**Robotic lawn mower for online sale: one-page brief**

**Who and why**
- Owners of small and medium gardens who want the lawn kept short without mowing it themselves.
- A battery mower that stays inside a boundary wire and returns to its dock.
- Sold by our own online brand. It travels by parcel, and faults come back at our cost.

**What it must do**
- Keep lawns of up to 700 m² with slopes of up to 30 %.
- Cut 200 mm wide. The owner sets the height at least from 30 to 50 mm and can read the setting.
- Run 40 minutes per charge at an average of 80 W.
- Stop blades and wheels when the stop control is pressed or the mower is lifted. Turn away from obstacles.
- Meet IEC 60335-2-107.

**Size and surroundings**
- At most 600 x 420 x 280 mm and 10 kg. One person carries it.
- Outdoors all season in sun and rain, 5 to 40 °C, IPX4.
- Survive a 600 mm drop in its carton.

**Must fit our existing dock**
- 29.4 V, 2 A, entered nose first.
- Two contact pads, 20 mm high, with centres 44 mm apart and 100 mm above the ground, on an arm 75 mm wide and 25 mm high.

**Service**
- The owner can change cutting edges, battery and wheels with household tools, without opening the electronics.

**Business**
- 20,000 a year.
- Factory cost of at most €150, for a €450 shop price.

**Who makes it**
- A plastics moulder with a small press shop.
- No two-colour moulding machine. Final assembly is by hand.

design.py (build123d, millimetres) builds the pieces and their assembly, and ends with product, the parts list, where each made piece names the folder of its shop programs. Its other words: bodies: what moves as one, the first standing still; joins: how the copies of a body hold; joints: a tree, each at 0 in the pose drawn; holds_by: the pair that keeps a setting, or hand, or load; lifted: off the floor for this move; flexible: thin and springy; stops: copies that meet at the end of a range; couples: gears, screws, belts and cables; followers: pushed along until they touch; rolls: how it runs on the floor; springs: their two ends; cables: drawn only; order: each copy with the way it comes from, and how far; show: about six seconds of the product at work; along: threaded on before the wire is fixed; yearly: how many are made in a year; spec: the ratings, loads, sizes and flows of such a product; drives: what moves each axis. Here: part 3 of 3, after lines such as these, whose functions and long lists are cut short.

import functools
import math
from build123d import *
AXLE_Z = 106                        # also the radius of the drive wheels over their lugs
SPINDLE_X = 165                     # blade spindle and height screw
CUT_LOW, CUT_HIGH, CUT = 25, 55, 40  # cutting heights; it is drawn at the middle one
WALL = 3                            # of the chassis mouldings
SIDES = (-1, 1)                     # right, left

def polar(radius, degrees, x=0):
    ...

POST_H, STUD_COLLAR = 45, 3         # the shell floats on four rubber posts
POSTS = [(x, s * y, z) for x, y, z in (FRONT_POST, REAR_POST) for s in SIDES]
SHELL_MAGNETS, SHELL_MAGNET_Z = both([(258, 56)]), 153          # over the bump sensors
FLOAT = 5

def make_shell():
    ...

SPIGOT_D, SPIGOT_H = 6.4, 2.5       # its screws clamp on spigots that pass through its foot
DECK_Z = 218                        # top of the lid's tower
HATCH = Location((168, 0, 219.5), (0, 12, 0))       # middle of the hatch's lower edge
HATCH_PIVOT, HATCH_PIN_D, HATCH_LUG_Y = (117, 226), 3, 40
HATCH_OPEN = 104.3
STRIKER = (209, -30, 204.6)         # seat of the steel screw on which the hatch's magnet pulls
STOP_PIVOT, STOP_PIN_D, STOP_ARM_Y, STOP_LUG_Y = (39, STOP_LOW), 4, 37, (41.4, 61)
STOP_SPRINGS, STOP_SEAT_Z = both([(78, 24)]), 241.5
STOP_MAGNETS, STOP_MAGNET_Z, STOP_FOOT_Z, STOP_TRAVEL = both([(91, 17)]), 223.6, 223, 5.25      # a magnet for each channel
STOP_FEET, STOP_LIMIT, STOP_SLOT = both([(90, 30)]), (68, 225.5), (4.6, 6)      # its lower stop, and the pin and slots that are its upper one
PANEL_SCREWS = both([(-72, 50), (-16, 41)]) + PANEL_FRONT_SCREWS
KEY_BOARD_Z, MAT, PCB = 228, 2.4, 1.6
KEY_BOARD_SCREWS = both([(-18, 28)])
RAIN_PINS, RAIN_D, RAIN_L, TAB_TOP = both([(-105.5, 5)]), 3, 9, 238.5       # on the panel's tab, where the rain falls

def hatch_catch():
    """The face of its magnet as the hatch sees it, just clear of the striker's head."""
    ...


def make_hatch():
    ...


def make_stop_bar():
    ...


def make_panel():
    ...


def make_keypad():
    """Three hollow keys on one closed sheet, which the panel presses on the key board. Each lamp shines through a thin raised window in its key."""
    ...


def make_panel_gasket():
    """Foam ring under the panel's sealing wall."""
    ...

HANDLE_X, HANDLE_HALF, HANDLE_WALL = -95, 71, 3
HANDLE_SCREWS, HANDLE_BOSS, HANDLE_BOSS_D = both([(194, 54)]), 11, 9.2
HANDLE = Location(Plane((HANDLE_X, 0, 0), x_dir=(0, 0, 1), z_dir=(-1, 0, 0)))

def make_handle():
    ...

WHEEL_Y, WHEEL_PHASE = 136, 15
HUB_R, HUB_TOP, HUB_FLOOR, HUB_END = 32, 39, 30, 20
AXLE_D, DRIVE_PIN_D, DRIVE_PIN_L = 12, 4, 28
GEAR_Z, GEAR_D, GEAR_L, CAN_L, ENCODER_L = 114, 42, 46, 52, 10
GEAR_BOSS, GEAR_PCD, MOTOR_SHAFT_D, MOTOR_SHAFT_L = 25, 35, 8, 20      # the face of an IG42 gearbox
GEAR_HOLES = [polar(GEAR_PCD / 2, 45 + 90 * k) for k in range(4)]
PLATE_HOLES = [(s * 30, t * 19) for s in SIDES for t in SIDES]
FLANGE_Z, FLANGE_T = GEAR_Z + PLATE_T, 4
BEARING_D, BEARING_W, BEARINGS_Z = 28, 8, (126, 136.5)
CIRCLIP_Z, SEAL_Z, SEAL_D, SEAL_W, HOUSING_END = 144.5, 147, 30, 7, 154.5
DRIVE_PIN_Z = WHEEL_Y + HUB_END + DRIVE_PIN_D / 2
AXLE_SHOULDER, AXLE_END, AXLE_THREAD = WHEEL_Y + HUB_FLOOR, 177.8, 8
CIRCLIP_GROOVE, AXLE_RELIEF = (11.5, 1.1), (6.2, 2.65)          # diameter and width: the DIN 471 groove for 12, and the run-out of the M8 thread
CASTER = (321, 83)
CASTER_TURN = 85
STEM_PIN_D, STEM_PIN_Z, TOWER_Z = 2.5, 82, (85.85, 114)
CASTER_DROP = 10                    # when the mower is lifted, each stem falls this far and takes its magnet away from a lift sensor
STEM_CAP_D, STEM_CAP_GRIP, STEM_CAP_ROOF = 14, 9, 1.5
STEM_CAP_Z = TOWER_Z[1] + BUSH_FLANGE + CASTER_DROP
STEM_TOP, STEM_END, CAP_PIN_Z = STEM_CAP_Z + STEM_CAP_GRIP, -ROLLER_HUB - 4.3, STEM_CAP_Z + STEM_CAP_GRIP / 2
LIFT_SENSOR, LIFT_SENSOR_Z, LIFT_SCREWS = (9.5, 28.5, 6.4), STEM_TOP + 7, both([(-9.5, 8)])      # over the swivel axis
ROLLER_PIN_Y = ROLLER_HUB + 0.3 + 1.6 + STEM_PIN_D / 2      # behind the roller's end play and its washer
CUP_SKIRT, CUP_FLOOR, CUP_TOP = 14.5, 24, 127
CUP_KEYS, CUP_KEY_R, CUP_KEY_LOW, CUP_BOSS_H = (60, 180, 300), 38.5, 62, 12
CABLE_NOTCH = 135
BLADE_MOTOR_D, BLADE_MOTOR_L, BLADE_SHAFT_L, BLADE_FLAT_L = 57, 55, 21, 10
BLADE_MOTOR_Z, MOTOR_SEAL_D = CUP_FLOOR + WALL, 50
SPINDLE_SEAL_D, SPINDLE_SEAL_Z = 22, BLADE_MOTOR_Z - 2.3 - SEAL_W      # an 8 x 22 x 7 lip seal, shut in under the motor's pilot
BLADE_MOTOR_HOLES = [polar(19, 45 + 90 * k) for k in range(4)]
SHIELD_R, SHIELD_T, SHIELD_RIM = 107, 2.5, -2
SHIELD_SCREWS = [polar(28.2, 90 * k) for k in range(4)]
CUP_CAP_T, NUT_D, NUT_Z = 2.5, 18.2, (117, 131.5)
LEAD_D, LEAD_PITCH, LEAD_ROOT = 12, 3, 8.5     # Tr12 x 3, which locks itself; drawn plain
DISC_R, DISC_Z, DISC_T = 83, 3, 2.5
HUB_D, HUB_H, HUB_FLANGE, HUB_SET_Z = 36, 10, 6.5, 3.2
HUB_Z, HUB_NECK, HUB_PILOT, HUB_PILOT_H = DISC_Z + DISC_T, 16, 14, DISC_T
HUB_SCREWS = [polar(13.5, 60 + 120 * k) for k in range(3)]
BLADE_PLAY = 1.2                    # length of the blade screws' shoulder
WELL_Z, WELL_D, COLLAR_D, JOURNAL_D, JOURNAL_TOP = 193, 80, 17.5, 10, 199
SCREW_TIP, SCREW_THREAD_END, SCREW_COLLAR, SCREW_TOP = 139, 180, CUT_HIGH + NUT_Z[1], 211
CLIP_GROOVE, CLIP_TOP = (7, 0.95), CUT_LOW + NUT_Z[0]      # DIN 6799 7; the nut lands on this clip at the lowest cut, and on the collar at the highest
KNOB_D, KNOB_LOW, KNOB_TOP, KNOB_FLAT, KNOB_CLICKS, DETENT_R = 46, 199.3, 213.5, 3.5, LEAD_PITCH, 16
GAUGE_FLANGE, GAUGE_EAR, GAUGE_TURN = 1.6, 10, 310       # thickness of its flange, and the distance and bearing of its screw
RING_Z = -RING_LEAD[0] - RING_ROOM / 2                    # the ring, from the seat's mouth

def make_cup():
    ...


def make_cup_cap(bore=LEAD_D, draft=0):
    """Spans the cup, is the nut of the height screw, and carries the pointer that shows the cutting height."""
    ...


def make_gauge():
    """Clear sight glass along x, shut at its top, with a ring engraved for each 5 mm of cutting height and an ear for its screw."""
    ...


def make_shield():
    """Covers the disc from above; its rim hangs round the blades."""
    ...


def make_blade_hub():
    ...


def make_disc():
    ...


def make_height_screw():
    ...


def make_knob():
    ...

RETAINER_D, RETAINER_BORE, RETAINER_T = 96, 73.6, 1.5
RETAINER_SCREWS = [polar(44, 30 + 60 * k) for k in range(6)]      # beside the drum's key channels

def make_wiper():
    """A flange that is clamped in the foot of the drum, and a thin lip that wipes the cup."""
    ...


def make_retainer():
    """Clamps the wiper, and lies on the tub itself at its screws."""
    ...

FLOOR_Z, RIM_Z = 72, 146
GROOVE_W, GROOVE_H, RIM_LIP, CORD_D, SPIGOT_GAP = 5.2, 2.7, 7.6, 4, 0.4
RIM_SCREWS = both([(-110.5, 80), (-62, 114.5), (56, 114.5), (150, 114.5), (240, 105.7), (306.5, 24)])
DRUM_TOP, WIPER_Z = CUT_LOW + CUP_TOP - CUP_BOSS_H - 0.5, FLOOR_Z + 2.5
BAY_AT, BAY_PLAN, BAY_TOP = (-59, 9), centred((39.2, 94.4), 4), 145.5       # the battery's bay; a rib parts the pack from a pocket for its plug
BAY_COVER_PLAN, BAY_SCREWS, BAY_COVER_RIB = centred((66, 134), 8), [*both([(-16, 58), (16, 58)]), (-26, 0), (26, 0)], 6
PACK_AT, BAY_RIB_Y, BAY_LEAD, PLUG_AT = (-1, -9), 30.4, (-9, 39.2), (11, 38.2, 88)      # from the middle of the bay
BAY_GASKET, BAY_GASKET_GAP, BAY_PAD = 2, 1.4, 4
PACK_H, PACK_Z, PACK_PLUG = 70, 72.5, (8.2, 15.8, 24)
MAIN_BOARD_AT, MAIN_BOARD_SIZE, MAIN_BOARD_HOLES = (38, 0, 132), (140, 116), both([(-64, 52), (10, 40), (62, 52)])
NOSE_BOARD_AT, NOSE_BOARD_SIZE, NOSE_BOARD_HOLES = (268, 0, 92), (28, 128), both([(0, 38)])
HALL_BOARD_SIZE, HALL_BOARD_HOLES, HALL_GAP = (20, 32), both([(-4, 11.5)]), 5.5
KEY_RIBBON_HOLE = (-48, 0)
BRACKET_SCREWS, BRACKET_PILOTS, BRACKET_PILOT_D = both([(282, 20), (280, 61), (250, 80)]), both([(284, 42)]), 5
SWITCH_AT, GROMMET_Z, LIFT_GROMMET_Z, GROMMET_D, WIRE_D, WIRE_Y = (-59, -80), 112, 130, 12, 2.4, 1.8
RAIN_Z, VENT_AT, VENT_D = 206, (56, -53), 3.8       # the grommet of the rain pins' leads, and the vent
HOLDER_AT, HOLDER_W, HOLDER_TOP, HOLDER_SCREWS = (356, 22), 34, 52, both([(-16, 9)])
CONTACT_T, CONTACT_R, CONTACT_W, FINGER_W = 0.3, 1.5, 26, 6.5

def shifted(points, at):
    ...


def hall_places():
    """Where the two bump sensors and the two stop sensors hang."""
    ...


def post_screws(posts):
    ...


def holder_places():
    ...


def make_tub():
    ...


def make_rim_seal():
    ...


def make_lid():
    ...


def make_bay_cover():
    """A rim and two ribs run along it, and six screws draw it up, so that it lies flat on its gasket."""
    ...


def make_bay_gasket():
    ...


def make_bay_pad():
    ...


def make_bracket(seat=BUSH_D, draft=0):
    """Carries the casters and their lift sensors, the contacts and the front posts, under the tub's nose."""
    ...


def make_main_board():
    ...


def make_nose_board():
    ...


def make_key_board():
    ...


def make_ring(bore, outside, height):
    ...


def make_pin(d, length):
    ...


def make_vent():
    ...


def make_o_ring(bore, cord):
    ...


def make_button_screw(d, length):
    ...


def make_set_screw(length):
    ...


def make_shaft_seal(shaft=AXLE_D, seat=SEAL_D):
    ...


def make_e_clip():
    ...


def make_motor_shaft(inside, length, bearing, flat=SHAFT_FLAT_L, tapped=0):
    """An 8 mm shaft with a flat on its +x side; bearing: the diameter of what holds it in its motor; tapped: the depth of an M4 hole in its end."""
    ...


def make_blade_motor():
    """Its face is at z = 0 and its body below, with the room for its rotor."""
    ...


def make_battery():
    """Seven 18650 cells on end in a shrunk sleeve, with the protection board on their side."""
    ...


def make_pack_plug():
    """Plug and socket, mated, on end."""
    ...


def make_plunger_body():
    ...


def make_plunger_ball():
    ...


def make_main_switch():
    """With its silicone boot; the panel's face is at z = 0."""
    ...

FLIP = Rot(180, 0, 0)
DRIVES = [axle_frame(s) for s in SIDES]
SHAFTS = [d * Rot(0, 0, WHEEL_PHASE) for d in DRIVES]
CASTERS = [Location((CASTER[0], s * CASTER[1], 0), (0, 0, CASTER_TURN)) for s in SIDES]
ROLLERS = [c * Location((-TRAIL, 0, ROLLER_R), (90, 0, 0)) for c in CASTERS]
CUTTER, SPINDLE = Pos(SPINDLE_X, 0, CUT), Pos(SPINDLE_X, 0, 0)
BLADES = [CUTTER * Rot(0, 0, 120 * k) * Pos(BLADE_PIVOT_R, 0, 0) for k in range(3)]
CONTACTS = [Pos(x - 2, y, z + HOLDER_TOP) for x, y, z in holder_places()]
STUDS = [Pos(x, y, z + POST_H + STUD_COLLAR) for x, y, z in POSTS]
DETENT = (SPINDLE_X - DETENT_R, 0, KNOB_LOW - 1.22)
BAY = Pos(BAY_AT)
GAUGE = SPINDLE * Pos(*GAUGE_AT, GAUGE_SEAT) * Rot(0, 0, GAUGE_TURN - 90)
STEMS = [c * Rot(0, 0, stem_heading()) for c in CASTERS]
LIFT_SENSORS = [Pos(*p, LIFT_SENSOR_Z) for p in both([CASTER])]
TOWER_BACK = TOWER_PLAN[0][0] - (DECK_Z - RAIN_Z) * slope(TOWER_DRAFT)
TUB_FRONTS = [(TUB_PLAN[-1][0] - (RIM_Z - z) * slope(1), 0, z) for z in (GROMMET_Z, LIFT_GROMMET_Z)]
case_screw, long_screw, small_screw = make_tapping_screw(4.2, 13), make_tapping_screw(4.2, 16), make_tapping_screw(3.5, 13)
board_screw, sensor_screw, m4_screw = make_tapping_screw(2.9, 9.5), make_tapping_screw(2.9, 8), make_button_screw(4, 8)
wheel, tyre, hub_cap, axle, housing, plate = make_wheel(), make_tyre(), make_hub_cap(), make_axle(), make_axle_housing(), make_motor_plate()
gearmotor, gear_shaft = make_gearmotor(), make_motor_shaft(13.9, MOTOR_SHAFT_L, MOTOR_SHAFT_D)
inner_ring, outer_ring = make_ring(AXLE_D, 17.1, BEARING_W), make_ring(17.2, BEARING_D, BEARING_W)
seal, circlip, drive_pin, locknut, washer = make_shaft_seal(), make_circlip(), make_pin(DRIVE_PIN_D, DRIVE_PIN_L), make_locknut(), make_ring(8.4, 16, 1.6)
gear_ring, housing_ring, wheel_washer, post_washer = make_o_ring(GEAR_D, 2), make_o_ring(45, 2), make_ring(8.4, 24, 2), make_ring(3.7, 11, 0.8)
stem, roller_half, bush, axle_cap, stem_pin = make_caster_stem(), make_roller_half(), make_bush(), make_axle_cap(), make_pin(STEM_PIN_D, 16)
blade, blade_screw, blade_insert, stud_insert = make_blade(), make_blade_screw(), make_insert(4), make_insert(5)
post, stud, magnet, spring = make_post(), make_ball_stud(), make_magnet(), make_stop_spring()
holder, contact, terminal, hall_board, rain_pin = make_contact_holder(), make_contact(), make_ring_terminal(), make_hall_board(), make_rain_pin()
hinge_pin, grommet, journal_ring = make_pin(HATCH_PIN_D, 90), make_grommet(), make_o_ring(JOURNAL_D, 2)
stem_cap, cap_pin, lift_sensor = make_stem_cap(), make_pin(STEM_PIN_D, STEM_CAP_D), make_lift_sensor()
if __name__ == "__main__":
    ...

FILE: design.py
    motor_screw, motor_washer = make_button_screw(4, 10), make_ring(4.3, 9, 0.8)
    assembly = Compound(children=[
        Location() * make_tub(),  # Tub-1
        Pos(0, 0, RIM_Z - GROOVE_H / 2) * make_rim_seal(),  # Rim seal-1
        Location() * make_lid(),  # Lid-1
        *[Pos(*p, RIM_Z + WALL) * case_screw for p in RIM_SCREWS],  # Rim screw
        Location() * make_shell(),  # Shell-1
        *[at * FLIP * stud_insert for at in STUDS],  # Stud insert
        *[at * stud for at in STUDS],  # Ball stud
        *[Pos(p) * post for p in POSTS],  # Shell post
        *[Pos(*p, at[2] + SPIGOT_H) * post_washer for at in POSTS for p in post_screws([at])],  # Post washer
        *[Pos(*p, at[2] + SPIGOT_H + 0.8) * small_screw for at in POSTS for p in post_screws([at])],  # Post screw
        *[Pos(*p, SHELL_MAGNET_Z) * magnet for p in SHELL_MAGNETS],  # Magnet
        *[Pos(*p, STOP_MAGNET_Z) * magnet for p in STOP_MAGNETS],  # Magnet
        HATCH * make_hatch(),  # Hatch-1
        HATCH * Pos(hatch_catch()) * magnet,  # Magnet-5
        Pos(STRIKER) * board_screw,  # Striker screw-1
        Location((HATCH_PIVOT[0], 45, HATCH_PIVOT[1]), (90, 0, 0)) * hinge_pin,  # Hatch pin-1
        Location((STOP_LIMIT[0], 45, STOP_LIMIT[1]), (90, 0, 0)) * hinge_pin,  # Limit pin-1
        Location() * make_stop_bar(),  # Stop bar-1
        Location((STOP_PIVOT[0], 65, STOP_PIVOT[1]), (90, 0, 0)) * make_pin(STOP_PIN_D, 130),  # Stop pin-1
        *[Pos(*p, DECK_Z) * spring for p in STOP_SPRINGS],  # Stop spring
        Location() * make_panel(),  # Panel-1
        Location() * make_keypad(),  # Keypad-1
        Pos(0, 0, DECK_Z) * make_panel_gasket(),  # Panel gasket-1
        *[Pos(*p, DECK_Z - WALL) * FLIP * small_screw for p in PANEL_SCREWS],  # Panel screw
        HANDLE * make_handle(),  # Handle-1
        *[HANDLE * Pos(*p, HANDLE_BOSS + HANDLE_WALL) * case_screw for p in HANDLE_SCREWS],  # Handle screw
        Pos(0, 0, KEY_BOARD_Z) * make_key_board(),  # Key board-1
        *[Pos(*p, KEY_BOARD_Z + PCB) * board_screw for p in KEY_BOARD_SCREWS],  # Key board screw
        Pos(MAIN_BOARD_AT) * make_main_board(),  # Main board-1
        *[Pos(MAIN_BOARD_AT) * Pos(*p, PCB) * board_screw for p in MAIN_BOARD_HOLES],  # Board screw
        Pos(NOSE_BOARD_AT) * make_nose_board(),  # Boundary board-1
        *[Pos(NOSE_BOARD_AT) * Pos(*p, PCB) * board_screw for p in NOSE_BOARD_HOLES],  # Board screw
        *[Pos(at) * hall_board for at in hall_places()],  # Hall board
        *[Pos(at) * Pos(*p) * FLIP * sensor_screw for at in hall_places() for p in HALL_BOARD_HOLES],  # Sensor screw
        *[Pos(*p, TAB_TOP) * rain_pin for p in RAIN_PINS],  # Rain pin
        Pos(*VENT_AT, DECK_Z) * make_vent(),  # Vent-1
        Pos(*SWITCH_AT, FLOOR_Z) * FLIP * make_main_switch(),  # Main switch-1
        Location(TUB_FRONTS[0], (0, 91, 0)) * grommet,  # Grommet-1
        Location((TOWER_BACK, 0, RAIN_Z), (0, -88.5, 0)) * grommet,  # Grommet-2
        Location(TUB_FRONTS[1], (0, 91, 0)) * grommet,  # Grommet-3
        BAY * Pos(*PACK_AT, PACK_Z) * make_battery(),  # Battery-1
        BAY * Pos(PLUG_AT) * make_pack_plug(),  # Battery plug-1
        BAY * Pos(0, PACK_AT[1], BAY_TOP - BAY_PAD) * make_bay_pad(),  # Battery pad-1
        BAY * Pos(0, 0, FLOOR_Z - BAY_GASKET_GAP) * make_bay_gasket(),  # Battery gasket-1
        BAY * make_bay_cover(),  # Battery cover-1
        *[BAY * Pos(*p, FLOOR_Z - BAY_GASKET_GAP - WALL) * FLIP * case_screw for p in BAY_SCREWS],  # Cover screw
        *[d * Pos(0, 0, GEAR_Z) * gearmotor for d in DRIVES],  # Gearmotor
        *[s * Pos(0, 0, GEAR_Z) * gear_shaft for s in SHAFTS],  # Gearmotor shaft
        *[d * Pos(0, 0, GEAR_Z - 1.2) * gear_ring for d in DRIVES],  # Gearbox seal
        *[d * Pos(0, 0, GEAR_Z) * plate for d in DRIVES],  # Motor plate
        *[d * Pos(*p, FLANGE_Z) * m4_screw for d in DRIVES for p in GEAR_HOLES],  # Gearbox screw
        *[d * Pos(0, 0, FLANGE_Z + 0.78) * housing_ring for d in DRIVES],  # Housing seal
        *[d * housing for d in DRIVES],  # Axle housing
        *[d * Pos(*p, FLANGE_Z + FLANGE_T) * long_screw for d in DRIVES for p in PLATE_HOLES],  # Housing screw
        *[d * Pos(0, 0, z) * outer_ring for d in DRIVES for z in BEARINGS_Z],  # Bearing outer ring
        *[d * Pos(0, 0, z) * inner_ring for d in DRIVES for z in BEARINGS_Z],  # Bearing inner ring
        *[d * Pos(0, 0, SEAL_Z + SEAL_W) * FLIP * seal for d in DRIVES],  # Shaft seal
        *[s * axle for s in SHAFTS],  # Axle
        *[s * Pos(0, 0, CIRCLIP_Z + 0.05) * circlip for s in SHAFTS],  # Circlip
        *[s * Location((-DRIVE_PIN_L / 2, 0, DRIVE_PIN_Z), (0, 90, 0)) * drive_pin for s in SHAFTS],  # Drive pin
        *[s * Pos(0, 0, WHEEL_Y) * wheel for s in SHAFTS],  # Wheel
        *[s * Pos(0, 0, WHEEL_Y) * tyre for s in SHAFTS],  # Tyre
        *[s * Pos(0, 0, WHEEL_Y + HUB_FLOOR) * wheel_washer for s in SHAFTS],  # Wheel washer
        *[s * Pos(0, 0, WHEEL_Y + HUB_FLOOR + 2) * locknut for s in SHAFTS],  # Wheel nut
        *[s * Pos(0, 0, WHEEL_Y) * hub_cap for s in SHAFTS],  # Hub cap
        Location() * make_bracket(),  # Front bracket-1
        *[Pos(*p, FLOOR_Z - WALL) * FLIP * case_screw for p in BRACKET_SCREWS],  # Bracket screw
        *[Pos(at) * holder for at in holder_places()],  # Contact holder
        *[Pos(at) * Pos(*p, WALL) * small_screw for at in holder_places() for p in HOLDER_SCREWS],  # Holder screw
        *[at * contact for at in CONTACTS],  # Contact
        *[at * Pos(0, 0, CONTACT_T) * terminal for at in CONTACTS],  # Ring terminal
        *[at * Pos(0, 0, CONTACT_T + 0.8) * board_screw for at in CONTACTS],  # Contact screw
        *[c * at * bush for c in CASTERS for at in (Pos(0, 0, TOWER_Z[0]) * FLIP, Pos(0, 0, TOWER_Z[1]))],  # Caster bush
        *[c * stem for c in CASTERS],  # Caster stem
        *[at * Location((0, 8, STEM_PIN_Z), (90, 0, 0)) * stem_pin for at in STEMS],  # Stem pin
        *[c * Pos(0, 0, STEM_PIN_Z + STEM_PIN_D / 2) * washer for c in CASTERS],  # Stem washer
        *[at * Pos(0, 0, STEM_CAP_Z) * stem_cap for at in STEMS],  # Stem cap
        *[at * Pos(0, 0, STEM_TOP) * magnet for at in STEMS],  # Magnet
        *[at * Location((0, STEM_CAP_D / 2, CAP_PIN_Z), (90, 0, 0)) * cap_pin for at in STEMS],  # Cap pin

        *[at * lift_sensor for at in LIFT_SENSORS],  # Lift sensor
        *[at * Pos(*p, LIFT_SENSOR[2] / 2) * board_screw for at in LIFT_SENSORS for p in LIFT_SCREWS],  # Lift sensor screw
        *[r * Location((-8, 0, -ROLLER_PIN_Y), (0, 90, 0)) * stem_pin for r in ROLLERS],  # Roller pin
        *[r * Pos(0, 0, STEM_PIN_D / 2 - ROLLER_PIN_Y) * washer for r in ROLLERS],  # Roller washer
        *[r * turn * roller_half for r in ROLLERS for turn in (Location(), FLIP)],  # Roller half
        *[r * Pos(0, 0, -STEM_END - 4) * axle_cap for r in ROLLERS],  # Roller cap
        SPINDLE * Pos(0, 0, WIPER_Z) * make_wiper(),  # Wiper-1
        SPINDLE * Pos(0, 0, WIPER_Z - RETAINER_T) * make_retainer(),  # Wiper retainer-1
        *[SPINDLE * Pos(*p, WIPER_Z - RETAINER_T) * FLIP * board_screw for p in RETAINER_SCREWS],  # Retainer screw
        CUTTER * make_cup(),  # Motor cup-1
        CUTTER * Pos(0, 0, BLADE_MOTOR_Z - 0.78) * make_o_ring(MOTOR_SEAL_D, 2),  # Motor seal-1
        CUTTER * Pos(0, 0, BLADE_MOTOR_Z) * FLIP * make_blade_motor(),  # Blade motor-1
        CUTTER * Pos(0, 0, BLADE_MOTOR_Z) * FLIP * make_motor_shaft(46, BLADE_SHAFT_L, 26, BLADE_FLAT_L, 8),  # Blade motor rotor-1
        CUTTER * Pos(0, 0, SPINDLE_SEAL_Z + SEAL_W) * FLIP * make_shaft_seal(MOTOR_SHAFT_D, SPINDLE_SEAL_D),  # Spindle seal-1
        *[CUTTER * Pos(*p, CUP_FLOOR) * FLIP * motor_washer for p in BLADE_MOTOR_HOLES],  # Motor washer
        *[CUTTER * Pos(*p, CUP_FLOOR - 0.8) * FLIP * motor_screw for p in BLADE_MOTOR_HOLES],  # Motor screw
        CUTTER * make_cup_cap(),  # Cup cap-1
        *[CUTTER * Pos(*polar(CUP_KEY_R, a), CUP_TOP + CUP_CAP_T) * board_screw for a in CUP_KEYS],  # Cap screw
        CUTTER * make_shield(),  # Shield-1
        *[CUTTER * Pos(*p, CUP_SKIRT - SHIELD_T) * FLIP * board_screw for p in SHIELD_SCREWS],  # Shield screw
        CUTTER * Pos(0, 0, HUB_Z) * make_blade_hub(),  # Blade hub-1
        CUTTER * Location((MOTOR_SHAFT_D / 2 + 11, 0, HUB_Z + HUB_SET_Z), (0, 90, 0)) * make_set_screw(12),  # Hub set screw-1
        CUTTER * Pos(0, 0, HUB_Z - HUB_PILOT_H) * FLIP * m4_screw,  # Hub screw-1
        CUTTER * make_disc(),  # Blade disc-1
        *[CUTTER * Pos(*p, DISC_Z) * FLIP * m4_screw for p in HUB_SCREWS],  # Disc screw
        *[at * Pos(0, 0, BLADE_PLAY) * FLIP * blade_insert for at in BLADES],  # Blade insert
        *[at * blade for at in BLADES],  # Blade
        *[at * FLIP * blade_screw for at in BLADES],  # Blade screw
        SPINDLE * make_height_screw(),  # Height screw-1
        SPINDLE * Pos(0, 0, CLIP_TOP - 0.9) * make_e_clip(),  # Height clip-1
        SPINDLE * Pos(0, 0, JOURNAL_TOP + RING_Z) * journal_ring,  # Screw seal-1
        GAUGE * Rot(0, -90, 0) * make_gauge(),  # Sight glass-1
        GAUGE * Pos(0, 0, RING_Z) * journal_ring,  # Glass seal-1
        GAUGE * Pos(0, GAUGE_EAR, GAUGE_FLANGE) * sensor_screw,  # Glass screw-1
        SPINDLE * Pos(0, 0, JOURNAL_TOP) * make_ring(10.5, 20, 2),  # Knob washer-1
        SPINDLE * make_knob(),  # Knob-1
        SPINDLE * Pos(0, 0, KNOB_TOP) * m4_screw,  # Knob screw-1
        Pos(*DETENT[:2], JOURNAL_TOP - 1) * make_plunger_body(),  # Detent body-1
        Pos(DETENT) * make_plunger_ball(),  # Detent ball-1
    ])


# ---------------------------------------------------------------- harness
# Places of the sockets on each board, from its origin
MAIN_PLUGS = {"battery": (-50, -51), "switch": (-30, -51), "right motor": (-8, -50), "charge": (18, -50), "boundary": (42, -51),
              "keys": (-44, 51), "left motor": (-14, 51), "stop": (9, 52), "left bump": (26, 51), "right bump": (44, 51),
              "blade": (62, -20), "blade halls": (63, 14), "right lift": (64, 30), "left lift": (64, 41), "rain": (-63, 8), "pack heat": (-66, -28)}
KEY_PLUG, NOSE_PLUG, HALL_PLUG = (-30, 0), (-7, -18), (-6, 0)
PLUG_H, PACK_WIRE_D = 8, 3


# The leads from the lid lie in loops in its tower, so that it can be held 130 mm over the tub while they are plugged in
KEY_LOOP = [(-38, -16, 191), (-14, -44, 189), (16, -42, 188), (26, -8, 186), (12, 30, 180)]
STOP_LOOP = [(46, -34, 197), (66, -50, 192), (88, -32, 188), (84, 4, 184), (58, 36, 174)]
RAIN_LOOP = [(-70, -12, 203), (-58, -40, 197), (-72, -54, 190), (-83, -26, 186), (-76, 18, 183), (-52, 32, 182)]


def lead(d, colour, *points):
    """A cable through points on the chassis; a point that is led by a name lies on that body."""
    spots = [(p[0], p[1:]) if isinstance(p[0], str) else ("chassis", p) for p in points]
    line = [Vector(p) for _, p in spots]
    ways = [(line[min(k + 1, len(line) - 1)] - p).normalized() + (p - line[max(k - 1, 0)]).normalized() if 0 < k < len(line) - 1
            else line[max(k, 1)] - line[max(k, 1) - 1] for k, p in enumerate(line)]
    return {"d": d, "finish": f"{colour} plastic", "through": [[body, list(p), [round(v, 2) for v in way.normalized()]] for (body, p), way in zip(spots, ways)]}


def wires(count, colour, *points):
    """That many thin cores side by side."""
    shifts = [Vector(0.7, 0.9, 0.45) * (k - (count - 1) / 2) for k in range(count)]
    return [lead(1.1, colour, *[tuple(Vector(p) + shift) for p in points]) for shift in shifts]


def socket(name, rise=0, dx=0, dy=0):
    (x, y), (bx, by, bz) = MAIN_PLUGS[name], MAIN_BOARD_AT
    return bx + x + dx, by + y + dy, bz + PCB + PLUG_H + rise


def over_edge(name, side):
    """From beside the main board, over its edge and down into that socket."""
    return [socket(name, -12, dy=side * 17), socket(name, 5, dy=side * 12), socket(name, 11, dy=side * 5), socket(name, 5), socket(name)]


def from_above(name):
    return [socket(name, 8), socket(name)]


def hall_lead(k, *rest):
    x, y, z = hall_places()[k]
    return wires(3, "white", (x - HALL_BOARD_SIZE[0] / 2, y, z + PCB + 2), (x - 18, y, z + PCB + 1), *rest)


def motor_lead(side, name):
    y, x = side * (GEAR_Z - GEAR_L - CAN_L - ENCODER_L / 2), socket(name)[0]
    return lead(4.5, "black", (GEAR_D / 2 - 2, y, AXLE_Z), (28, y, AXLE_Z), (36, side * 28, AXLE_Z + 2), (x + 4, side * 60, 116), *over_edge(name, side))


def charge_lead(side, colour):
    x, y, z = HOLDER_AT[0] - 17, side * HOLDER_AT[1], FLOOR_Z + HOLDER_TOP + CONTACT_T + 2
    return lead(WIRE_D, colour, (x, y, z), (x - 8, y, z), (315, side * 8, 116), *[(at, side * WIRE_Y, GROMMET_Z) for at in (305, 298, 291, 284)],
                (262, -30 + side * 2, 116), (240, -78, 102 + side * 1.5),
                (205, -92, 96 + side * 1.5), *[(at, -96.5, 94 + side * 1.5) for at in (150, 115, 85)], (62, -84, 110 + side * 1.5),
                *[(px + side * 2, py, pz) for px, py, pz in over_edge("charge", -1)])


def battery_leads(side, colour):
    """From the pack to its plug, and from there in a loop, which lets the plug be drawn out of the bay, to the main board. Side 0 is the thermistor's wire."""
    (x, y), (up_x, up_y) = shifted([PLUG_AT[:2], BAY_LEAD], BAY_AT)
    y, up_y, low, top, start = y + side * 3.6, up_y + side * 2.6, PLUG_AT[2], PLUG_AT[2] + PACK_PLUG[2], PACK_Z + 60 + side * 3
    d = PACK_WIRE_D if side else 1.2
    end = [socket("battery", 28, -side * 3.6 - 6, 6), socket("battery", 16, -side * 3.6), socket("battery", 8, -side * 3.6)] if side else [socket("pack heat", 22, -6, 8), *from_above("pack heat")]
    return [lead(d, colour, (-42.5, 25, start), (-43, 35, start), (x + 1, y - 1, top + 13), (x, y, top + 5), (x, y, top)),
            lead(d, colour, (x, y, low), (x - 1, y, low - 4), ((x + up_x) / 2, y, low - 11), (up_x, y, low + 2), (up_x, up_y, 120), (up_x, up_y, BAY_TOP + 6), (-62 - side * 3, 30, 167),
                 (-46 - side * 3, -10, 171), *end)]


def lift_lead(side, name):
    """From a lift sensor down behind its tower, through the upper grommet and along the tub's left wall."""
    x, y, z = CASTER[0], CASTER[1] + LIFT_SENSOR[1] / 2, LIFT_SENSOR_Z + LIFT_SENSOR[2] / 2
    outside = [(x, y, z), (x, y + 7, z - 2), (x - 3, y + 12, z - 12), (309, y + 5, 124), (302, 82, 123), (302, 58, 123), (307, 34, 123), (315, 17, 126), (312, 4.5, 129.5)]
    return lead(WIRE_D, "black", *[(px, side * py, pz) for px, py, pz in outside], *[(at, side * WIRE_Y, LIFT_GROMMET_Z) for at in (304, 298, 291, 284)],
                (262, 30 + side * 2, 124), *[(px, py, pz + side * 1.5) for px, py, pz in ((240, 78, 104), (205, 92, 94), (160, 97, 94), (130, 88, 104))],
                socket(name, -14, 16, 14), socket(name, 4, 13, 3), socket(name, 11, 6), socket(name, 5), socket(name))


def rain_lead(side):
    x, y = RAIN_PINS[side > 0]
    return lead(WIRE_D, "black", (x, y, TAB_TOP - RAIN_L), (x - 1, y, 219), (x + 2, side * 3, RAIN_Z + 3), *[(TOWER_BACK + dx, side * WIRE_Y, RAIN_Z) for dx in (-4, 3, 10)],
                *[(px, py, pz + side * 1.4) for px, py, pz in RAIN_LOOP], (-30, 16 + side * 1.5, 168), *[(px, py + side * 1.25, pz) for px, py, pz in from_above("rain")])


def blade_lead(d, colour, name, lift):
    spot = lambda radius, z, turn=0: ("carriage", *polar(radius, CABLE_NOTCH + lift * 2 + turn, SPINDLE_X), CUT + z)
    return lead(d, colour, spot(17, BLADE_MOTOR_Z + BLADE_MOTOR_L), spot(17, 105), spot(30, CUP_TOP - 4.5), spot(40, CUP_TOP - 4.5), socket(name, 46, 12, 8), socket(name, 26, -6), *from_above(name))


def key_lead(k):
    y, hole = 1.25 * k, KEY_RIBBON_HOLE[0]
    return lead(1.2, "white", (KEY_PLUG[0], y, KEY_BOARD_Z + PCB + 2), (-40, y, 231.5), (hole, y, 222), (hole, y, 205),
                *[(px, py, pz - y) for px, py, pz in KEY_LOOP], socket("keys", 22, 2 - 1.6 * y, -4), socket("keys", 8, -2 * y), socket("keys", 0, -2 * y))


def stop_lead(side):
    y = STOP_MAGNETS[side > 0][1]
    return hall_lead(2 + (side > 0), (54, y - 4, 205 + side * 1.5), *[(px, py, pz + side * 2) for px, py, pz in STOP_LOOP], socket("stop", 8, side * 3), socket("stop", 0, side * 3))


def copies(name, *numbers):
    return [f"{name}-{n}" for n in numbers]


def span(name, first, last):
    return copies(name, *range(first, last + 1))


def put(names, side, travel=40):
    return {"put": [names] if isinstance(names, str) else names, "from": [round(v, 4) for v in side], "travel": travel}


def first(*names):
    return {"put": list(names)}


def group(name, *steps):
    return {"group": name, "steps": list(steps)}


def way(place, direction=(0, 0, 1)):
    return list((Location((0, 0, 0), place.orientation) * Pos(direction)).position)


def made(material, finish, folder):
    return {"folder": folder, "material": material, "finish": finish}


def thread(male, d, pitch, start, end):
    return {"male": male, "d": d, "pitch": pitch, "from": list(start), "to": list(end)}


ABOVE, BELOW = (0, 0, 1), (0, 0, -1)
BLACK, CHASSIS, RED = "#3a3a3e plastic", "#232325 plastic", "#ec3b2c plastic"
GEARMOTOR = "planetary gear motor 42 mm, 100:1, 24 V 2 A, 45 rpm, 4 N m, with Hall encoder"
BLADE_MOTOR = "brushless motor 57 x 55, 24 V 70 W, 4200 rpm, 0.16 N m, with Hall sensors and thermistor, shaft tapped M4"
PLUNGER = "press-fit ball plunger 5 x 6.5, knurled, stainless, 3 to 6 N"
SHORT_PIN = {"bought": "stainless hinge pin 3 x 90, knurled at one end", "material": "stainless steel 304", "finish": "stainless steel", "grams": 5}
SIDE_NAMES = ("right", "left")


def drive_steps(n, side):
    out, back, across = (0, side, 0), (0, -side, 0), way(SHAFTS[n - 1], (1, 0, 0))
    rings = lambda k: [f"Bearing outer ring-{k}", f"Bearing inner ring-{k}"]
    # No press goes through a bearing's balls: the inboard one is pushed on the axle by its inner ring and into the housing by its outer, the outboard one by both at once
    return [group(f"axle {n}", first(f"Axle-{n}"), put(rings(2 * n - 1), out, 70)),
            group(f"housing {n}", first(f"Axle housing-{n}"), put(f"@axle {n}", back, 70), put(rings(2 * n), out, 50), put(f"Circlip-{n}", out),
                  put(f"Shaft seal-{n}", out), put(f"Drive pin-{n}", across), put(f"Housing seal-{n}", back)),
            group(f"drive {n}", first(f"Gearmotor-{n}", f"Gearmotor shaft-{n}"), put(f"Gearbox seal-{n}", out), put(f"Motor plate-{n}", out),
                  put(span("Gearbox screw", 4 * n - 3, 4 * n), out), put(f"@housing {n}", out)),
            put(f"@drive {n}", out, 120), put(span("Housing screw", 4 * n - 3, 4 * n), out)]


def caster_steps(n):
    out, across = way(ROLLERS[n - 1]), way(STEMS[n - 1], (0, -1, 0))
    return [group(f"roller {n}", first(f"Roller half-{2 * n}"), put(f"Roller half-{2 * n - 1}", out)),
            group(f"caster {n}", first(f"Caster stem-{n}"), put(f"Stem pin-{n}", across), put(f"Stem washer-{n}", ABOVE, 60),
                  put(f"Roller pin-{n}", way(ROLLERS[n - 1], (-1, 0, 0))), put(f"Roller washer-{n}", out), put(f"@roller {n}", out), put(f"Roller cap-{n}", out)),
            put(f"@caster {n}", BELOW, 80), put(f"Magnet-{5 + n}", ABOVE), put(f"Stem cap-{n}", ABOVE), put(f"Cap pin-{n}", across, 20),
            put(f"Lift sensor-{n}", ABOVE), put(span("Lift sensor screw", 2 * n - 1, 2 * n), ABOVE)]


def wheel_steps(n, side):
    out = (0, side, 0)
    return [group(f"wheel {n}", first(f"Wheel-{n}"), {"put": [f"Tyre-{n}"], "in_place": "poured"}), put(f"@wheel {n}", out, 50),
            put(f"Wheel washer-{n}", out), put(f"Wheel nut-{n}", out), put(f"Hub cap-{n}", out)]


product = {
    "name": "Robotic lawn mower",
    "yearly": 20000,
    "pieces": {
        "Shell": made("ASA", BLACK, "shell"),
        "Hatch": made("ASA", BLACK, "hatch"),
        "Stop bar": made("ASA", RED, "stop_bar"),
        "Panel": made("ASA", "#aeb1b9 plastic", "panel"),
        "Keypad": made("silicone", "#46464a rubber", "keypad"),
        "Handle": made("PP-GF30", BLACK, "handle"),
        "Panel gasket": made("foam", "black rubber", "panel_gasket"),
        "Stop spring": made("stainless steel 304", "stainless steel", "stop_spring"),
        "Shell post": made("rubber EPDM", "black rubber", "shell_post"),
        "Wheel": made("PP-GF30", "#454547 plastic", "wheel"),
        "Tyre": made("TPE", "#3c3c3c rubber", "tyre"),
        "Hub cap": made("ASA", RED, "hub_cap"),
        "Axle": {**made("stainless steel 303", "stainless steel", "axle"),
                 "threads": [thread(True, AXLE_THREAD, 1.25, (0, 0, AXLE_SHOULDER + AXLE_RELIEF[1]), (0, 0, AXLE_END))]},
        "Axle housing": made("PA6-GF30", CHASSIS, "axle_housing"),
        "Motor plate": made("galvanised steel DX51D", "zinc steel", "motor_plate"),
        "Tub": made("PP-GF30", CHASSIS, "tub"),
        "Lid": made("PP-GF30", CHASSIS, "lid"),
        "Rim seal": made("foam", "white rubber", "rim_seal"),
        "Battery cover": made("PP-GF30", CHASSIS, "battery_cover"),
        "Battery gasket": made("foam", "black rubber", "battery_gasket"),
        "Battery pad": made("foam", "grey rubber", "battery_pad"),
        "Front bracket": made("PA6-GF30", CHASSIS, "front_bracket"),
        "Contact holder": made("PA6-GF30", CHASSIS, "contact_holder"),
        "Contact": {**made("phosphor bronze", "nickel", "contact"), "flexible": True},
        "Caster stem": made("mild steel S235", "zinc steel", "caster_stem"),
        "Stem cap": made("PA6-GF30", CHASSIS, "stem_cap"),
        "Roller half": made("PA6", "#2c2c2c plastic", "roller_half"),
        "Motor cup": made("PP-GF30", CHASSIS, "motor_cup"),
        "Cup cap": {**made("acetal (POM)", "white plastic", "cup_cap"), "threads": [thread(False, LEAD_D, LEAD_PITCH, (0, 0, NUT_Z[0]), (0, 0, NUT_Z[1]))]},
        "Height screw": {**made("stainless steel 303", "stainless steel", "height_screw"),
                         "threads": [thread(True, LEAD_D, LEAD_PITCH, (0, 0, SCREW_TIP), (0, 0, SCREW_THREAD_END))]},
        "Knob": made("PA6-GF30", RED, "knob"),
        "Sight glass": made("PC", "clear", "sight_glass"),
        "Wiper": made("rubber NBR", "black rubber", "wiper"),
        "Wiper retainer": made("galvanised steel DX51D", "zinc steel", "wiper_retainer"),
        "Shield": made("PP-GF30", CHASSIS, "shield"),
        "Blade hub": made("aluminium 6061-T6", "aluminium", "blade_hub"),
        "Blade disc": made("PA6-GF30", "#2c2c2c plastic", "blade_disc"),
        "Blade": made("stainless steel 420", "stainless steel", "blade"),
        "Main board": made("FR4", "green", "main_board"),
        "Boundary board": made("FR4", "green", "boundary_board"),
        "Key board": made("FR4", "green", "key_board"),
        "Hall board": made("FR4", "green", "hall_board"),
        "Gearmotor": {"bought": GEARMOTOR, "material": "steel and zinc", "finish": "grey zinc steel", "grams": 640,
                      "threads": [thread(False, 4, 0.7, (*p, 0), (*p, -8)) for p in GEAR_HOLES]},
        "Gearmotor shaft": {"bought": GEARMOTOR, "material": "steel C45", "finish": "steel", "grams": 13},
        "Blade motor": {"bought": BLADE_MOTOR, "material": "steel and aluminium", "finish": "blackened steel", "grams": 430,
                        "threads": [thread(False, 4, 0.7, (*p, 0), (*p, -7)) for p in BLADE_MOTOR_HOLES]},
        "Blade motor rotor": {"bought": BLADE_MOTOR, "material": "steel C45", "finish": "steel", "grams": 170,
                              "threads": [thread(False, 4, 0.7, (0, 0, BLADE_SHAFT_L), (0, 0, BLADE_SHAFT_L - 8))]},
        "Battery": {"bought": "lithium-ion battery pack 7S1P 18650, 25.2 V 2.2 Ah, 20 A, with protection board, thermistor and fuse", "material": "PVC", "finish": "#2f62c4 plastic", "grams": 400},
        "Battery plug": {"bought": "XT60I plug and socket, 30 A, keyed, with a signal pin", "material": "PA6", "finish": "yellow plastic", "grams": 7},
        "Lift sensor": {"bought": "potted flange Hall switch 28.5 x 19 x 6.4, omnipolar, 15 mT, 3 to 24 V, IP67, with lead", "material": "PA6", "finish": "black plastic", "grams": 5},
        "Main switch": {"bought": "round rocker switch, hole 20, on-off, 10 A, with sealing boot", "material": "PA6", "finish": "black plastic", "grams": 7},
        "Grommet": {"bought": "push-in rubber membrane grommet for a 12 mm hole in a 3 mm wall", "material": "rubber", "finish": "black rubber", "grams": 1},
        "Vent": {"bought": "press-in membrane vent with a ribbed stem, for a 3.8 mm hole", "material": "PA6", "finish": "white plastic", "grams": 0.3},
        "Rain pin": {"bought": "stainless contact pin 3 x 9 with head, knurled", "material": "stainless steel 304", "finish": "stainless steel", "grams": 0.6},
        "Ring terminal": {"bought": "ring terminal M3, 1.5 mm2", "material": "copper", "finish": "tin", "grams": 0.6},
        **{f"Bearing {ring} ring": {"bought": "sealed ball bearing 6001-2RS, 12 x 28 x 8", "material": "bearing steel 100Cr6", "finish": "steel", "grams": grams}
           for ring, grams in (("outer", 15), ("inner", 7))},
        "Shaft seal": {"bought": "rotary shaft seal 12 x 30 x 7, type AS, nbr", "material": "rubber", "finish": "black rubber", "grams": 6},
        "Spindle seal": {"bought": "rotary shaft seal 8 x 22 x 7, type A, fkm", "material": "rubber", "finish": "brown rubber", "grams": 5},
        "Circlip": {"bought": "shaft circlip DIN 471 12 x 1, groove 11.5 x 1.1", "material": "spring steel", "finish": "blackened spring steel", "grams": 0.5, "flexible": True},
        "Gearbox seal": {"bought": "ORING 42x2"},
        "Housing seal": {"bought": "ORING 45x2"},
        "Motor seal": {"bought": f"ORING {MOTOR_SEAL_D}x2"},
        "Height clip": {"bought": "DIN6799 7"},
        "Screw seal": {"bought": "ORING 10x2"},
        "Glass seal": {"bought": "ORING 10x2"},
        "Drive pin": {"bought": "ISO2338 4x28"},
        "Hatch pin": SHORT_PIN,
        "Limit pin": SHORT_PIN,
        "Stop pin": {"bought": "stainless hinge pin 4 x 130, knurled at one end", "material": "stainless steel 304", "finish": "stainless steel", "grams": 13},
        "Wheel washer": {"bought": "large or penny washer ISO7093 M8, 24 x 2, zinc steel", "material": "mild steel", "finish": "zinc steel", "grams": 6.2},
        "Post washer": {"bought": "large or penny washer ISO7093 M3.5, 11 x 0.8, zinc steel", "material": "mild steel", "finish": "zinc steel", "grams": 0.5},
        "Stem washer": {"bought": "ISO7089 M8"},
        "Roller washer": {"bought": "ISO7089 M8"},
        "Motor washer": {"bought": "ISO7089 M4"},
        "Knob washer": {"bought": "NYLON M10"},
        "Wheel nut": {"bought": "ISO7040 M8"},
        "Hub set screw": {"bought": "set screw ISO 4026 M4 x 12, stainless, with locking patch", "material": "stainless steel 304", "finish": "stainless steel", "grams": 0.9,
                          "threads": [thread(True, 4, 0.7, (0, 0, 0), (0, 0, -12))]},
        "Caster bush": {"bought": "flanged plain bush 8 x 10 x 7.5, flange 15, plastic", "material": "filled pa6 with solid lubricant", "finish": "dark grey plastic", "grams": 0.45},
        **{name: {"bought": f"slotted spring pin ISO 8752 2.5 x {length}, heavy duty, stainless", "material": "stainless spring steel 301", "finish": "stainless steel", "grams": 0.4}
           for name, length in (("Stem pin", 16), ("Roller pin", 16), ("Cap pin", STEM_CAP_D))},
        "Roller cap": {"bought": "push-on axle cap 8 mm, domed, steel", "material": "zinc steel", "finish": "chrome", "grams": 1.5},
        "Ball stud": {"bought": "ball stud 8 mm, M5 x 10, with locking patch", "material": "zinc steel", "finish": "zinc steel", "grams": 5.5, "threads": [thread(True, 5, 0.8, (0, 0, 0), (0, 0, 10))]},
        "Stud insert": {"bought": "INSERT M5x8"},
        "Blade insert": {"bought": "INSERT M4x8"},
        "Blade screw": {"bought": "mower blade screw M4 x 8 with 6 mm shoulder, cross recess and locking patch", "material": "stainless steel 304", "finish": "stainless steel", "grams": 2.3,
                        "threads": [thread(True, 4, 0.7, (0, 0, -BLADE_PLAY), (0, 0, -8))]},
        "Magnet": {"bought": "MAGNET 8x3"},
        "Detent body": {"bought": PLUNGER, "material": "stainless steel 304", "finish": "stainless steel", "grams": 0.5},
        "Detent ball": {"bought": PLUNGER, "material": "hardened steel", "finish": "hardened steel", "grams": 0.26},
        **{f"{name} screw": {"bought": f"button head screw ISO 7380 M4 x {length}, stainless, with locking patch", "material": "stainless steel 304", "finish": "stainless steel", "grams": grams,
                             "threads": [thread(True, 4, 0.7, (0, 0, 0), (0, 0, -length))]}
           for names, length, grams in ((("Gearbox", "Hub", "Disc", "Knob"), 8, 1.1), (("Motor",), 10, 1.3)) for name in names},
        **{f"{name} screw": {"bought": "TAPPING 4.2x13"} for name in ("Rim", "Cover", "Bracket", "Handle")},
        **{f"{name} screw": {"bought": "TAPPING 3.5x13"} for name in ("Post", "Panel", "Holder")},
        **{f"{name} screw": {"bought": "TAPPING 2.9x9.5"} for name in ("Board", "Key board", "Contact", "Cap", "Shield", "Retainer", "Striker", "Lift sensor")},
        "Housing screw": {"bought": "TAPPING 4.2x16"},
        **{f"{name} screw": {"bought": "TAPPING 2.9x8"} for name in ("Sensor", "Glass")},
    },
    "bodies": {
        "chassis": ["Tub-1"],
        "shell": ["Shell-1", *span("Stud insert", 1, 4), *span("Ball stud", 1, 4), *span("Magnet", 1, 2)],
        **{f"{side} wheel": [*[f"{name}-{n}" for name in ("Gearmotor shaft", "Axle", "Circlip", "Drive pin", "Wheel", "Tyre", "Wheel washer", "Wheel nut", "Hub cap")],
                             *span("Bearing inner ring", 2 * n - 1, 2 * n)] for n, side in enumerate(SIDE_NAMES, 1)},
        **{f"{side} caster": [*[f"{name}-{n}" for name in ("Caster stem", "Stem pin", "Stem washer", "Stem cap", "Cap pin", "Roller pin", "Roller washer", "Roller cap")], f"Magnet-{5 + n}"]
           for n, side in enumerate(SIDE_NAMES, 1)},
        **{f"{side} roller": span("Roller half", 2 * n - 1, 2 * n) for n, side in enumerate(SIDE_NAMES, 1)},
        "knob": ["Height screw-1", "Height clip-1", "Knob-1", "Knob screw-1"],
        "detent": ["Detent ball-1"],
        "carriage": ["Motor cup-1", "Motor seal-1", "Spindle seal-1", "Blade motor-1", *span("Motor washer", 1, 4), *span("Motor screw", 1, 4),
                     "Cup cap-1", *span("Cap screw", 1, 3), "Shield-1", *span("Shield screw", 1, 4)],
        "disc": ["Blade motor rotor-1", "Blade hub-1", "Hub screw-1", "Hub set screw-1", "Blade disc-1", *span("Disc screw", 1, 3), *span("Blade insert", 1, 3), *span("Blade screw", 1, 3)],
        **{f"blade {n}": [f"Blade-{n}"] for n in (1, 2, 3)},
        "hatch": ["Hatch-1", "Magnet-5"],
        "stop bar": ["Stop bar-1", *span("Magnet", 3, 4)],
    },
    # The inserts are melted into their bosses, and the roller halves are welded by ultrasound. The pins, the plunger, the vent and the axle caps
    # hold by knurls, ribs or teeth, which are drawn as a plain interference
    "joins": [
        *[[f"Stud insert-{n}", "Shell-1", "press"] for n in (1, 2, 3, 4)],
        *[[f"Blade insert-{n}", "Blade disc-1", "press"] for n in (1, 2, 3)],
        ["Magnet-1", "Shell-1", "glue"], ["Magnet-2", "Shell-1", "glue"], ["Magnet-3", "Stop bar-1", "glue"], ["Magnet-4", "Stop bar-1", "glue"], ["Magnet-5", "Hatch-1", "glue"],
        *[[name, "Lid-1", "press"] for name in ("Hatch pin-1", "Stop pin-1", "Limit pin-1", "Detent body-1", "Vent-1")],
        *[[name, "Panel-1", "press"] for name in span("Rain pin", 1, 2)],
        ["Spindle seal-1", "Motor cup-1", "press"],
        ["Main switch-1", "Tub-1", "snap"],
        *[[f"Caster bush-{n}", "Front bracket-1", "press"] for n in (1, 2, 3, 4)],
        *[[f"Bearing outer ring-{k}", f"Axle housing-{(k + 1) // 2}", "press"] for k in (1, 2, 3, 4)],
        *[[f"Bearing inner ring-{k}", f"Axle-{(k + 1) // 2}", "press"] for k in (1, 2, 3, 4)],
        *[join for n in (1, 2) for join in (
            [f"Shaft seal-{n}", f"Axle housing-{n}", "press"], [f"Drive pin-{n}", f"Axle-{n}", "press"], [f"Tyre-{n}", f"Wheel-{n}", "overmould"],
            [f"Hub cap-{n}", f"Wheel-{n}", "snap"], [f"Roller half-{2 * n - 1}", f"Roller half-{2 * n}", "weld"], [f"Stem pin-{n}", f"Caster stem-{n}", "press"],
            [f"Cap pin-{n}", f"Caster stem-{n}", "press"], [f"Roller cap-{n}", f"Caster stem-{n}", "press"], [f"Roller pin-{n}", f"Caster stem-{n}", "press"])],
    ],
    "joints": [
        *[{"name": f"{side} wheel", "type": "hinge", "on": "chassis", "moves": f"{side} wheel", "at": [0, s * BEARINGS_Z[1], AXLE_Z], "axis": [0, 1, 0]} for s, side in zip(SIDES, SIDE_NAMES)],
        *[{"name": f"{side} swivel", "type": "turn-slide", "on": "chassis", "moves": f"{side} caster", "at": [CASTER[0], s * CASTER[1], TOWER_Z[0]], "axis": [0, 0, 1],
           "range": {"slide": [-CASTER_DROP, 0]}, "holds_by": "load", "lifted": True} for s, side in zip(SIDES, SIDE_NAMES)],
        *[{"name": f"{side} roller", "type": "hinge", "on": f"{side} caster", "moves": f"{side} roller", "at": list(at.position), "axis": way(at, (0, 0, -1))} for at, side in zip(ROLLERS, SIDE_NAMES)],
        {"name": "knob", "type": "hinge", "on": "chassis", "moves": "knob", "at": [SPINDLE_X, 0, JOURNAL_TOP], "axis": [0, 0, -1],
         "range": [(h - CUT) * 360 / LEAD_PITCH for h in (CUT_LOW, CUT_HIGH)], "holds_by": ["Detent ball-1", "Knob-1"]},
        {"name": "detent", "type": "slide", "on": "chassis", "moves": "detent", "at": list(DETENT), "axis": [0, 0, -1], "range": [0, 0.9]},
        {"name": "height", "type": "slide", "on": "chassis", "moves": "carriage", "at": [SPINDLE_X, 0, DRUM_TOP], "axis": [0, 0, 1], "range": [CUT_LOW - CUT, CUT_HIGH - CUT]},
        {"name": "spindle", "type": "hinge", "on": "carriage", "moves": "disc", "at": [SPINDLE_X, 0, CUT + BLADE_MOTOR_Z], "axis": [0, 0, 1]},
        *[{"name": f"blade {n}", "type": "hinge", "on": "disc", "moves": f"blade {n}", "at": list(at.position), "axis": [0, 0, 1], "holds_by": "load"} for n, at in enumerate(BLADES, 1)],
        {"name": "hatch", "type": "hinge", "on": "chassis", "moves": "hatch", "at": [HATCH_PIVOT[0], 0, HATCH_PIVOT[1]], "axis": [0, -1, 0], "range": [0, HATCH_OPEN], "holds_by": "hand"},
        {"name": "stop", "type": "hinge", "on": "chassis", "moves": "stop bar", "at": [STOP_PIVOT[0], 0, STOP_PIVOT[1]], "axis": [0, 1, 0], "range": [0, STOP_TRAVEL]},
        {"name": "float", "type": "slide", "on": "chassis", "moves": "shell", "at": [*POSTS[0][:2], POSTS[0][2] + POST_H / 2], "axis": [1, 0, 0], "range": [-FLOAT, FLOAT]},
    ],
    "stops": [
        {"joint": "height", "at": CUT_LOW - CUT, "between": ["Cup cap-1", "Height clip-1"]},
        {"joint": "height", "at": CUT_HIGH - CUT, "between": ["Cup cap-1", "Height screw-1"]},
        *[{"joint": f"{side} swivel.slide", "at": at, "between": [f"{name}-{n}", f"Caster bush-{bush}"]}
          for n, side in enumerate(SIDE_NAMES, 1) for at, name, bush in ((0, "Stem washer", 2 * n - 1), (-CASTER_DROP, "Stem cap", 2 * n))],
        {"joint": "hatch", "at": 0, "between": ["Hatch-1", "Lid-1"]},
        {"joint": "hatch", "at": HATCH_OPEN, "between": ["Hatch-1", "Stop bar-1"]},
        {"joint": "stop", "at": 0, "between": ["Stop bar-1", "Limit pin-1"]},
        {"joint": "stop", "at": STOP_TRAVEL, "between": ["Stop bar-1", "Lid-1"]},
    ],
    "couples": [{"follows": "height", "drive": "knob", "ratio": LEAD_PITCH / 360, "between": ["Cup cap-1", "Height screw-1"]}],
    "followers": [{"joint": "detent", "between": ["Detent ball-1", "Knob-1"], "toward": -1}],
    "springs": [*[{"copy": f"Stop spring-{n}", "from": ["chassis", [*p, DECK_Z]], "to": ["stop bar", [*p, STOP_SEAT_Z]]} for n, p in enumerate(STOP_SPRINGS, 1)],
                *[{"copy": f"Shell post-{n}", "from": ["chassis", [x, y, z]], "to": ["shell", [x, y, z + POST_H]]} for n, (x, y, z) in enumerate(POSTS, 1)]],
    "drives": [
        *[{"joint": f"{side} wheel", "by": [f"Gearmotor-{n}", f"Gearmotor shaft-{n}"], "rated": 4, "peak": 7, "speed": 270} for n, side in enumerate(SIDE_NAMES, 1)],
        {"joint": "spindle", "by": ["Blade motor-1", "Blade motor rotor-1"], "rated": 0.16, "peak": 0.4, "speed": 4200 * 6},
    ],
    "rolls": {"along": [1, 0, 0], "wheels": [["right wheel", "Tyre-1"], ["left wheel", "Tyre-2"]]},
    # Rails: PACK 25.2 V (29.4 V full), 20 A, from the battery through its 30 A plug, a 20 A fuse and a 35 A relay, whose coil the main switch feeds; the motors' peaks add up to 16.2 A.
    #   CHARGE 29.4 V 2 A, from the contacts through a fuse, a MOSFET and a diode to the battery's side of the relay: switched off, the motors' rail is dead on the dock.
    #   The processor lets it charge from 0 to 45 C, by the pack's thermistor (the thin white wire), and ends the charge.
    #   LOGIC, through a diode each from PACK and from CHARGE, feeds the converter, so that the dock starts the processor when the pack is flat.
    #   5 V 0.5 A from a step-down converter, for the gates, comparators, Hall switches and the buzzer; 3.3 V 0.15 A for the processor, encoders and sensors.
    # Right and left gearmotor (2 A, 3.6 A peak) and their encoders: a DRV8871 each and timer inputs, by the black six-core leads of 0.5 mm2 on 10 A plugs.
    # Blade motor (3.5 A, 9 A peak): three half bridges of 35 A MOSFETs, by the yellow lead. A shunt and its amplifier in each chop it at 9 A, driving or braking, and give the processor its current.
    #   Its Hall sensors and thermistor, by which it is slowed from 80 C and rested at 95, come by the grey lead. Both loop for the height's travel.
    # Stop bar: two magnets, south pole down, over two Hall boards, by white wires. Each must read 1.85 to 2.37 V (2.1 with the bar up); 2 mm of press, a lost or reversed magnet,
    #   or a broken or shorted wire clears a latch. That shuts the blade's upper switches and brakes both wheels, the processor brakes the blade, and only the start key sets it again.
    # Lift: a Hall switch over each caster's magnet, by a black three-core lead; it opens after half the drop. Both open clear the same latch, and one open for a second stops the blade.
    # Bump: two Hall boards under the shell's magnets, by white wires; without the shell it won't run. Boundary coils: the boundary board, by the blue ones.
    # Keys and lamps: the key board, by eight white wires. Rain pins: an analogue input, by two black wires. There are no brakes and no fan.
    "cables": [
        *battery_leads(-1, "black"), *battery_leads(1, "red"), *battery_leads(0, "white"),
        *[lead(1.6, "red", (SWITCH_AT[0], SWITCH_AT[1] + s * 3.5, FLOOR_Z + 22), (SWITCH_AT[0], SWITCH_AT[1] + s * 3.5, 116), (-35, -76 + s * 2, 132), socket("switch", -8, s * 2 - 10, -20),
               *[(x + s * 1.25, y, z) for x, y, z in over_edge("switch", -1)[1:]]) for s in SIDES],
        motor_lead(-1, "right motor"), motor_lead(1, "left motor"),
        blade_lead(4, "yellow", "blade", 2), blade_lead(3, "grey", "blade halls", -2),
        charge_lead(-1, "black"), charge_lead(1, "red"), lift_lead(-1, "right lift"), lift_lead(1, "left lift"),
        *wires(4, "blue", (NOSE_BOARD_AT[0] + NOSE_PLUG[0], NOSE_PLUG[1], NOSE_BOARD_AT[2] + PCB + PLUG_H), (NOSE_BOARD_AT[0] + NOSE_PLUG[0], NOSE_PLUG[1], 106), (246, -42, 109), (232, -78, 94),
             (205, -92, 89), (180, -95, 89), (150, -96, 89), (104, -90, 96), (86, -74, 118), socket("boundary", -4, dy=-10), *over_edge("boundary", -1)[2:]),
        *hall_lead(0, (215, -58, 137), (165, -56, 136), (125, -42, 146), (100, -10, 170), socket("right bump", 22, 0, -14), *from_above("right bump")),
        *hall_lead(1, (215, 62, 137), (160, 64, 137), (128, 53, 141), (112, 40, 162), (88, 10, 160), (62, 12, 160), socket("left bump", 19, -4, -14), *from_above("left bump")),
        *stop_lead(-1), *stop_lead(1),
        *[key_lead(k - 3.5) for k in range(8)],
        rain_lead(-1), rain_lead(1),
    ],
    "order": [
        first("Tub-1"), put(["Wiper-1", "Main switch-1"], BELOW), put("Wiper retainer-1", BELOW), put(span("Retainer screw", 1, len(RETAINER_SCREWS)), BELOW), put(copies("Grommet", 1, 3), (1, 0, 0), 20),
        *drive_steps(1, -1), *drive_steps(2, 1),
        group("nose", first("Front bracket-1"), put(copies("Caster bush", 1, 3), BELOW), put(copies("Caster bush", 2, 4), ABOVE),
              put(span("Contact holder", 1, 2), ABOVE), put(span("Holder screw", 1, 4), ABOVE, 60), put(span("Contact", 1, 2), ABOVE, 60), put(span("Ring terminal", 1, 2), ABOVE),
              put(span("Contact screw", 1, 2), ABOVE), put(span("Shell post", 1, 2), ABOVE), put(span("Post washer", 1, 4), ABOVE, 60), put(span("Post screw", 1, 4), ABOVE, 60)),
        put("@nose", BELOW, 90), put(span("Bracket screw", 1, 6), BELOW), *caster_steps(1), *caster_steps(2),
        group("lift", first("Cup cap-1"), put("Height screw-1", ABOVE, 50), put("Height clip-1", (-1, 0, 0), 15)),
        group("cutter", first("Motor cup-1"), put(["Motor seal-1", "Spindle seal-1"], ABOVE, 130), put(["Blade motor-1", "Blade motor rotor-1"], ABOVE, 130),
              put(span("Motor washer", 1, 4), BELOW), put(span("Motor screw", 1, 4), BELOW), put("Blade hub-1", BELOW), put("Hub screw-1", BELOW),
              put("Hub set screw-1", (1, 0, 0)), put("@lift", ABOVE), put(span("Cap screw", 1, 3), ABOVE)),
        put("@cutter", ABOVE, 120),

        put(["Main board-1", "Boundary board-1"], ABOVE, 70), put(span("Board screw", 1, 8), ABOVE, 70), put("Rim seal-1", ABOVE),
        group("stop", first("Stop bar-1"), put(span("Magnet", 3, 4), BELOW)),
        group("panel", first("Panel-1"), put(span("Rain pin", 1, 2), ABOVE)),
        group("hatch", first("Hatch-1"), put("Magnet-5", way(HATCH, BELOW))),
        group("lid", first("Lid-1"), put(span("Hall board", 1, 4), BELOW, 90), put(span("Sensor screw", 1, 8), BELOW, 90), put("Grommet-2", (-1, 0, 0), 20),
              put("Glass seal-1", ABOVE), put("Sight glass-1", ABOVE), put("Glass screw-1", ABOVE),
              put(["Vent-1", "Striker screw-1", "Detent body-1", "Detent ball-1"], ABOVE), put("Key board-1", ABOVE), put(span("Key board screw", 1, 2), ABOVE), put("Keypad-1", ABOVE),
              put("Panel gasket-1", ABOVE), put(span("Stop spring", 1, 2), ABOVE), put("@stop", ABOVE), put(["Stop pin-1", "Limit pin-1"], (0, 1, 0), 140), put("@panel", ABOVE),
              put(span("Panel screw", 1, len(PANEL_SCREWS)), BELOW, 90), put(span("Shell post", 3, 4), ABOVE), put(span("Post washer", 5, 8), ABOVE, 60), put(span("Post screw", 5, 8), ABOVE, 60)),
        put("@lid", ABOVE, 90), put(span("Rim screw", 1, 12), ABOVE),
        put("Screw seal-1", ABOVE), put("Knob washer-1", ABOVE), put("Knob-1", ABOVE), put("Knob screw-1", ABOVE), put("@hatch", ABOVE), put("Hatch pin-1", (0, 1, 0), 110),
        put("Battery pad-1", BELOW, 90), put("Battery plug-1", BELOW), put("Battery-1", BELOW, 90), put("Battery gasket-1", BELOW), put("Battery cover-1", BELOW), put(span("Cover screw", 1, 6), BELOW),
        put("Shield-1", BELOW), put(span("Shield screw", 1, 4), BELOW),
        group("disc", first("Blade disc-1"), put(span("Blade insert", 1, 3), BELOW), put(span("Blade", 1, 3), BELOW), put(span("Blade screw", 1, 3), BELOW)),
        put("@disc", BELOW), put(span("Disc screw", 1, 3), BELOW),
        *wheel_steps(1, -1), *wheel_steps(2, 1),
        group("shell", first("Shell-1"), put([*span("Stud insert", 1, 4), *span("Magnet", 1, 2)], BELOW, 170), put(span("Ball stud", 1, 4), BELOW, 170)),
        put("@shell", ABOVE, 220),
        put("Handle-1", (-1, 0, 0)), put(span("Handle screw", 1, 2), (-1, 0, 0)),
    ],
    "show": [
        {"move": {"hatch": HATCH_OPEN}, "seconds": 0.8},
        {"move": {"knob": -1200}, "seconds": 1},
        {"move": {"hatch": 0, "right swivel.turn": -CASTER_TURN, "left swivel.turn": -CASTER_TURN}, "seconds": 0.8},
        {"move": {"roll": 600, "spindle": 4320, "right roller": 1230, "left roller": 1230}, "seconds": 2.8, "steady": True},
        {"move": {"float": -FLOAT}, "seconds": 0.2},
        {"move": {"float": 0}, "seconds": 0.2},
        {"move": {"stop": STOP_TRAVEL}, "seconds": 0.3},
        {"move": {"stop": 0}, "seconds": 0.3},
    ],
    "spec": {"size": [521, 380, 243], "grams": 8300, "volts": 25.2, "watts": 80, "ip": 4, "run_hours": 0.67},       # the rating is IPX4, with no digit for dust
}
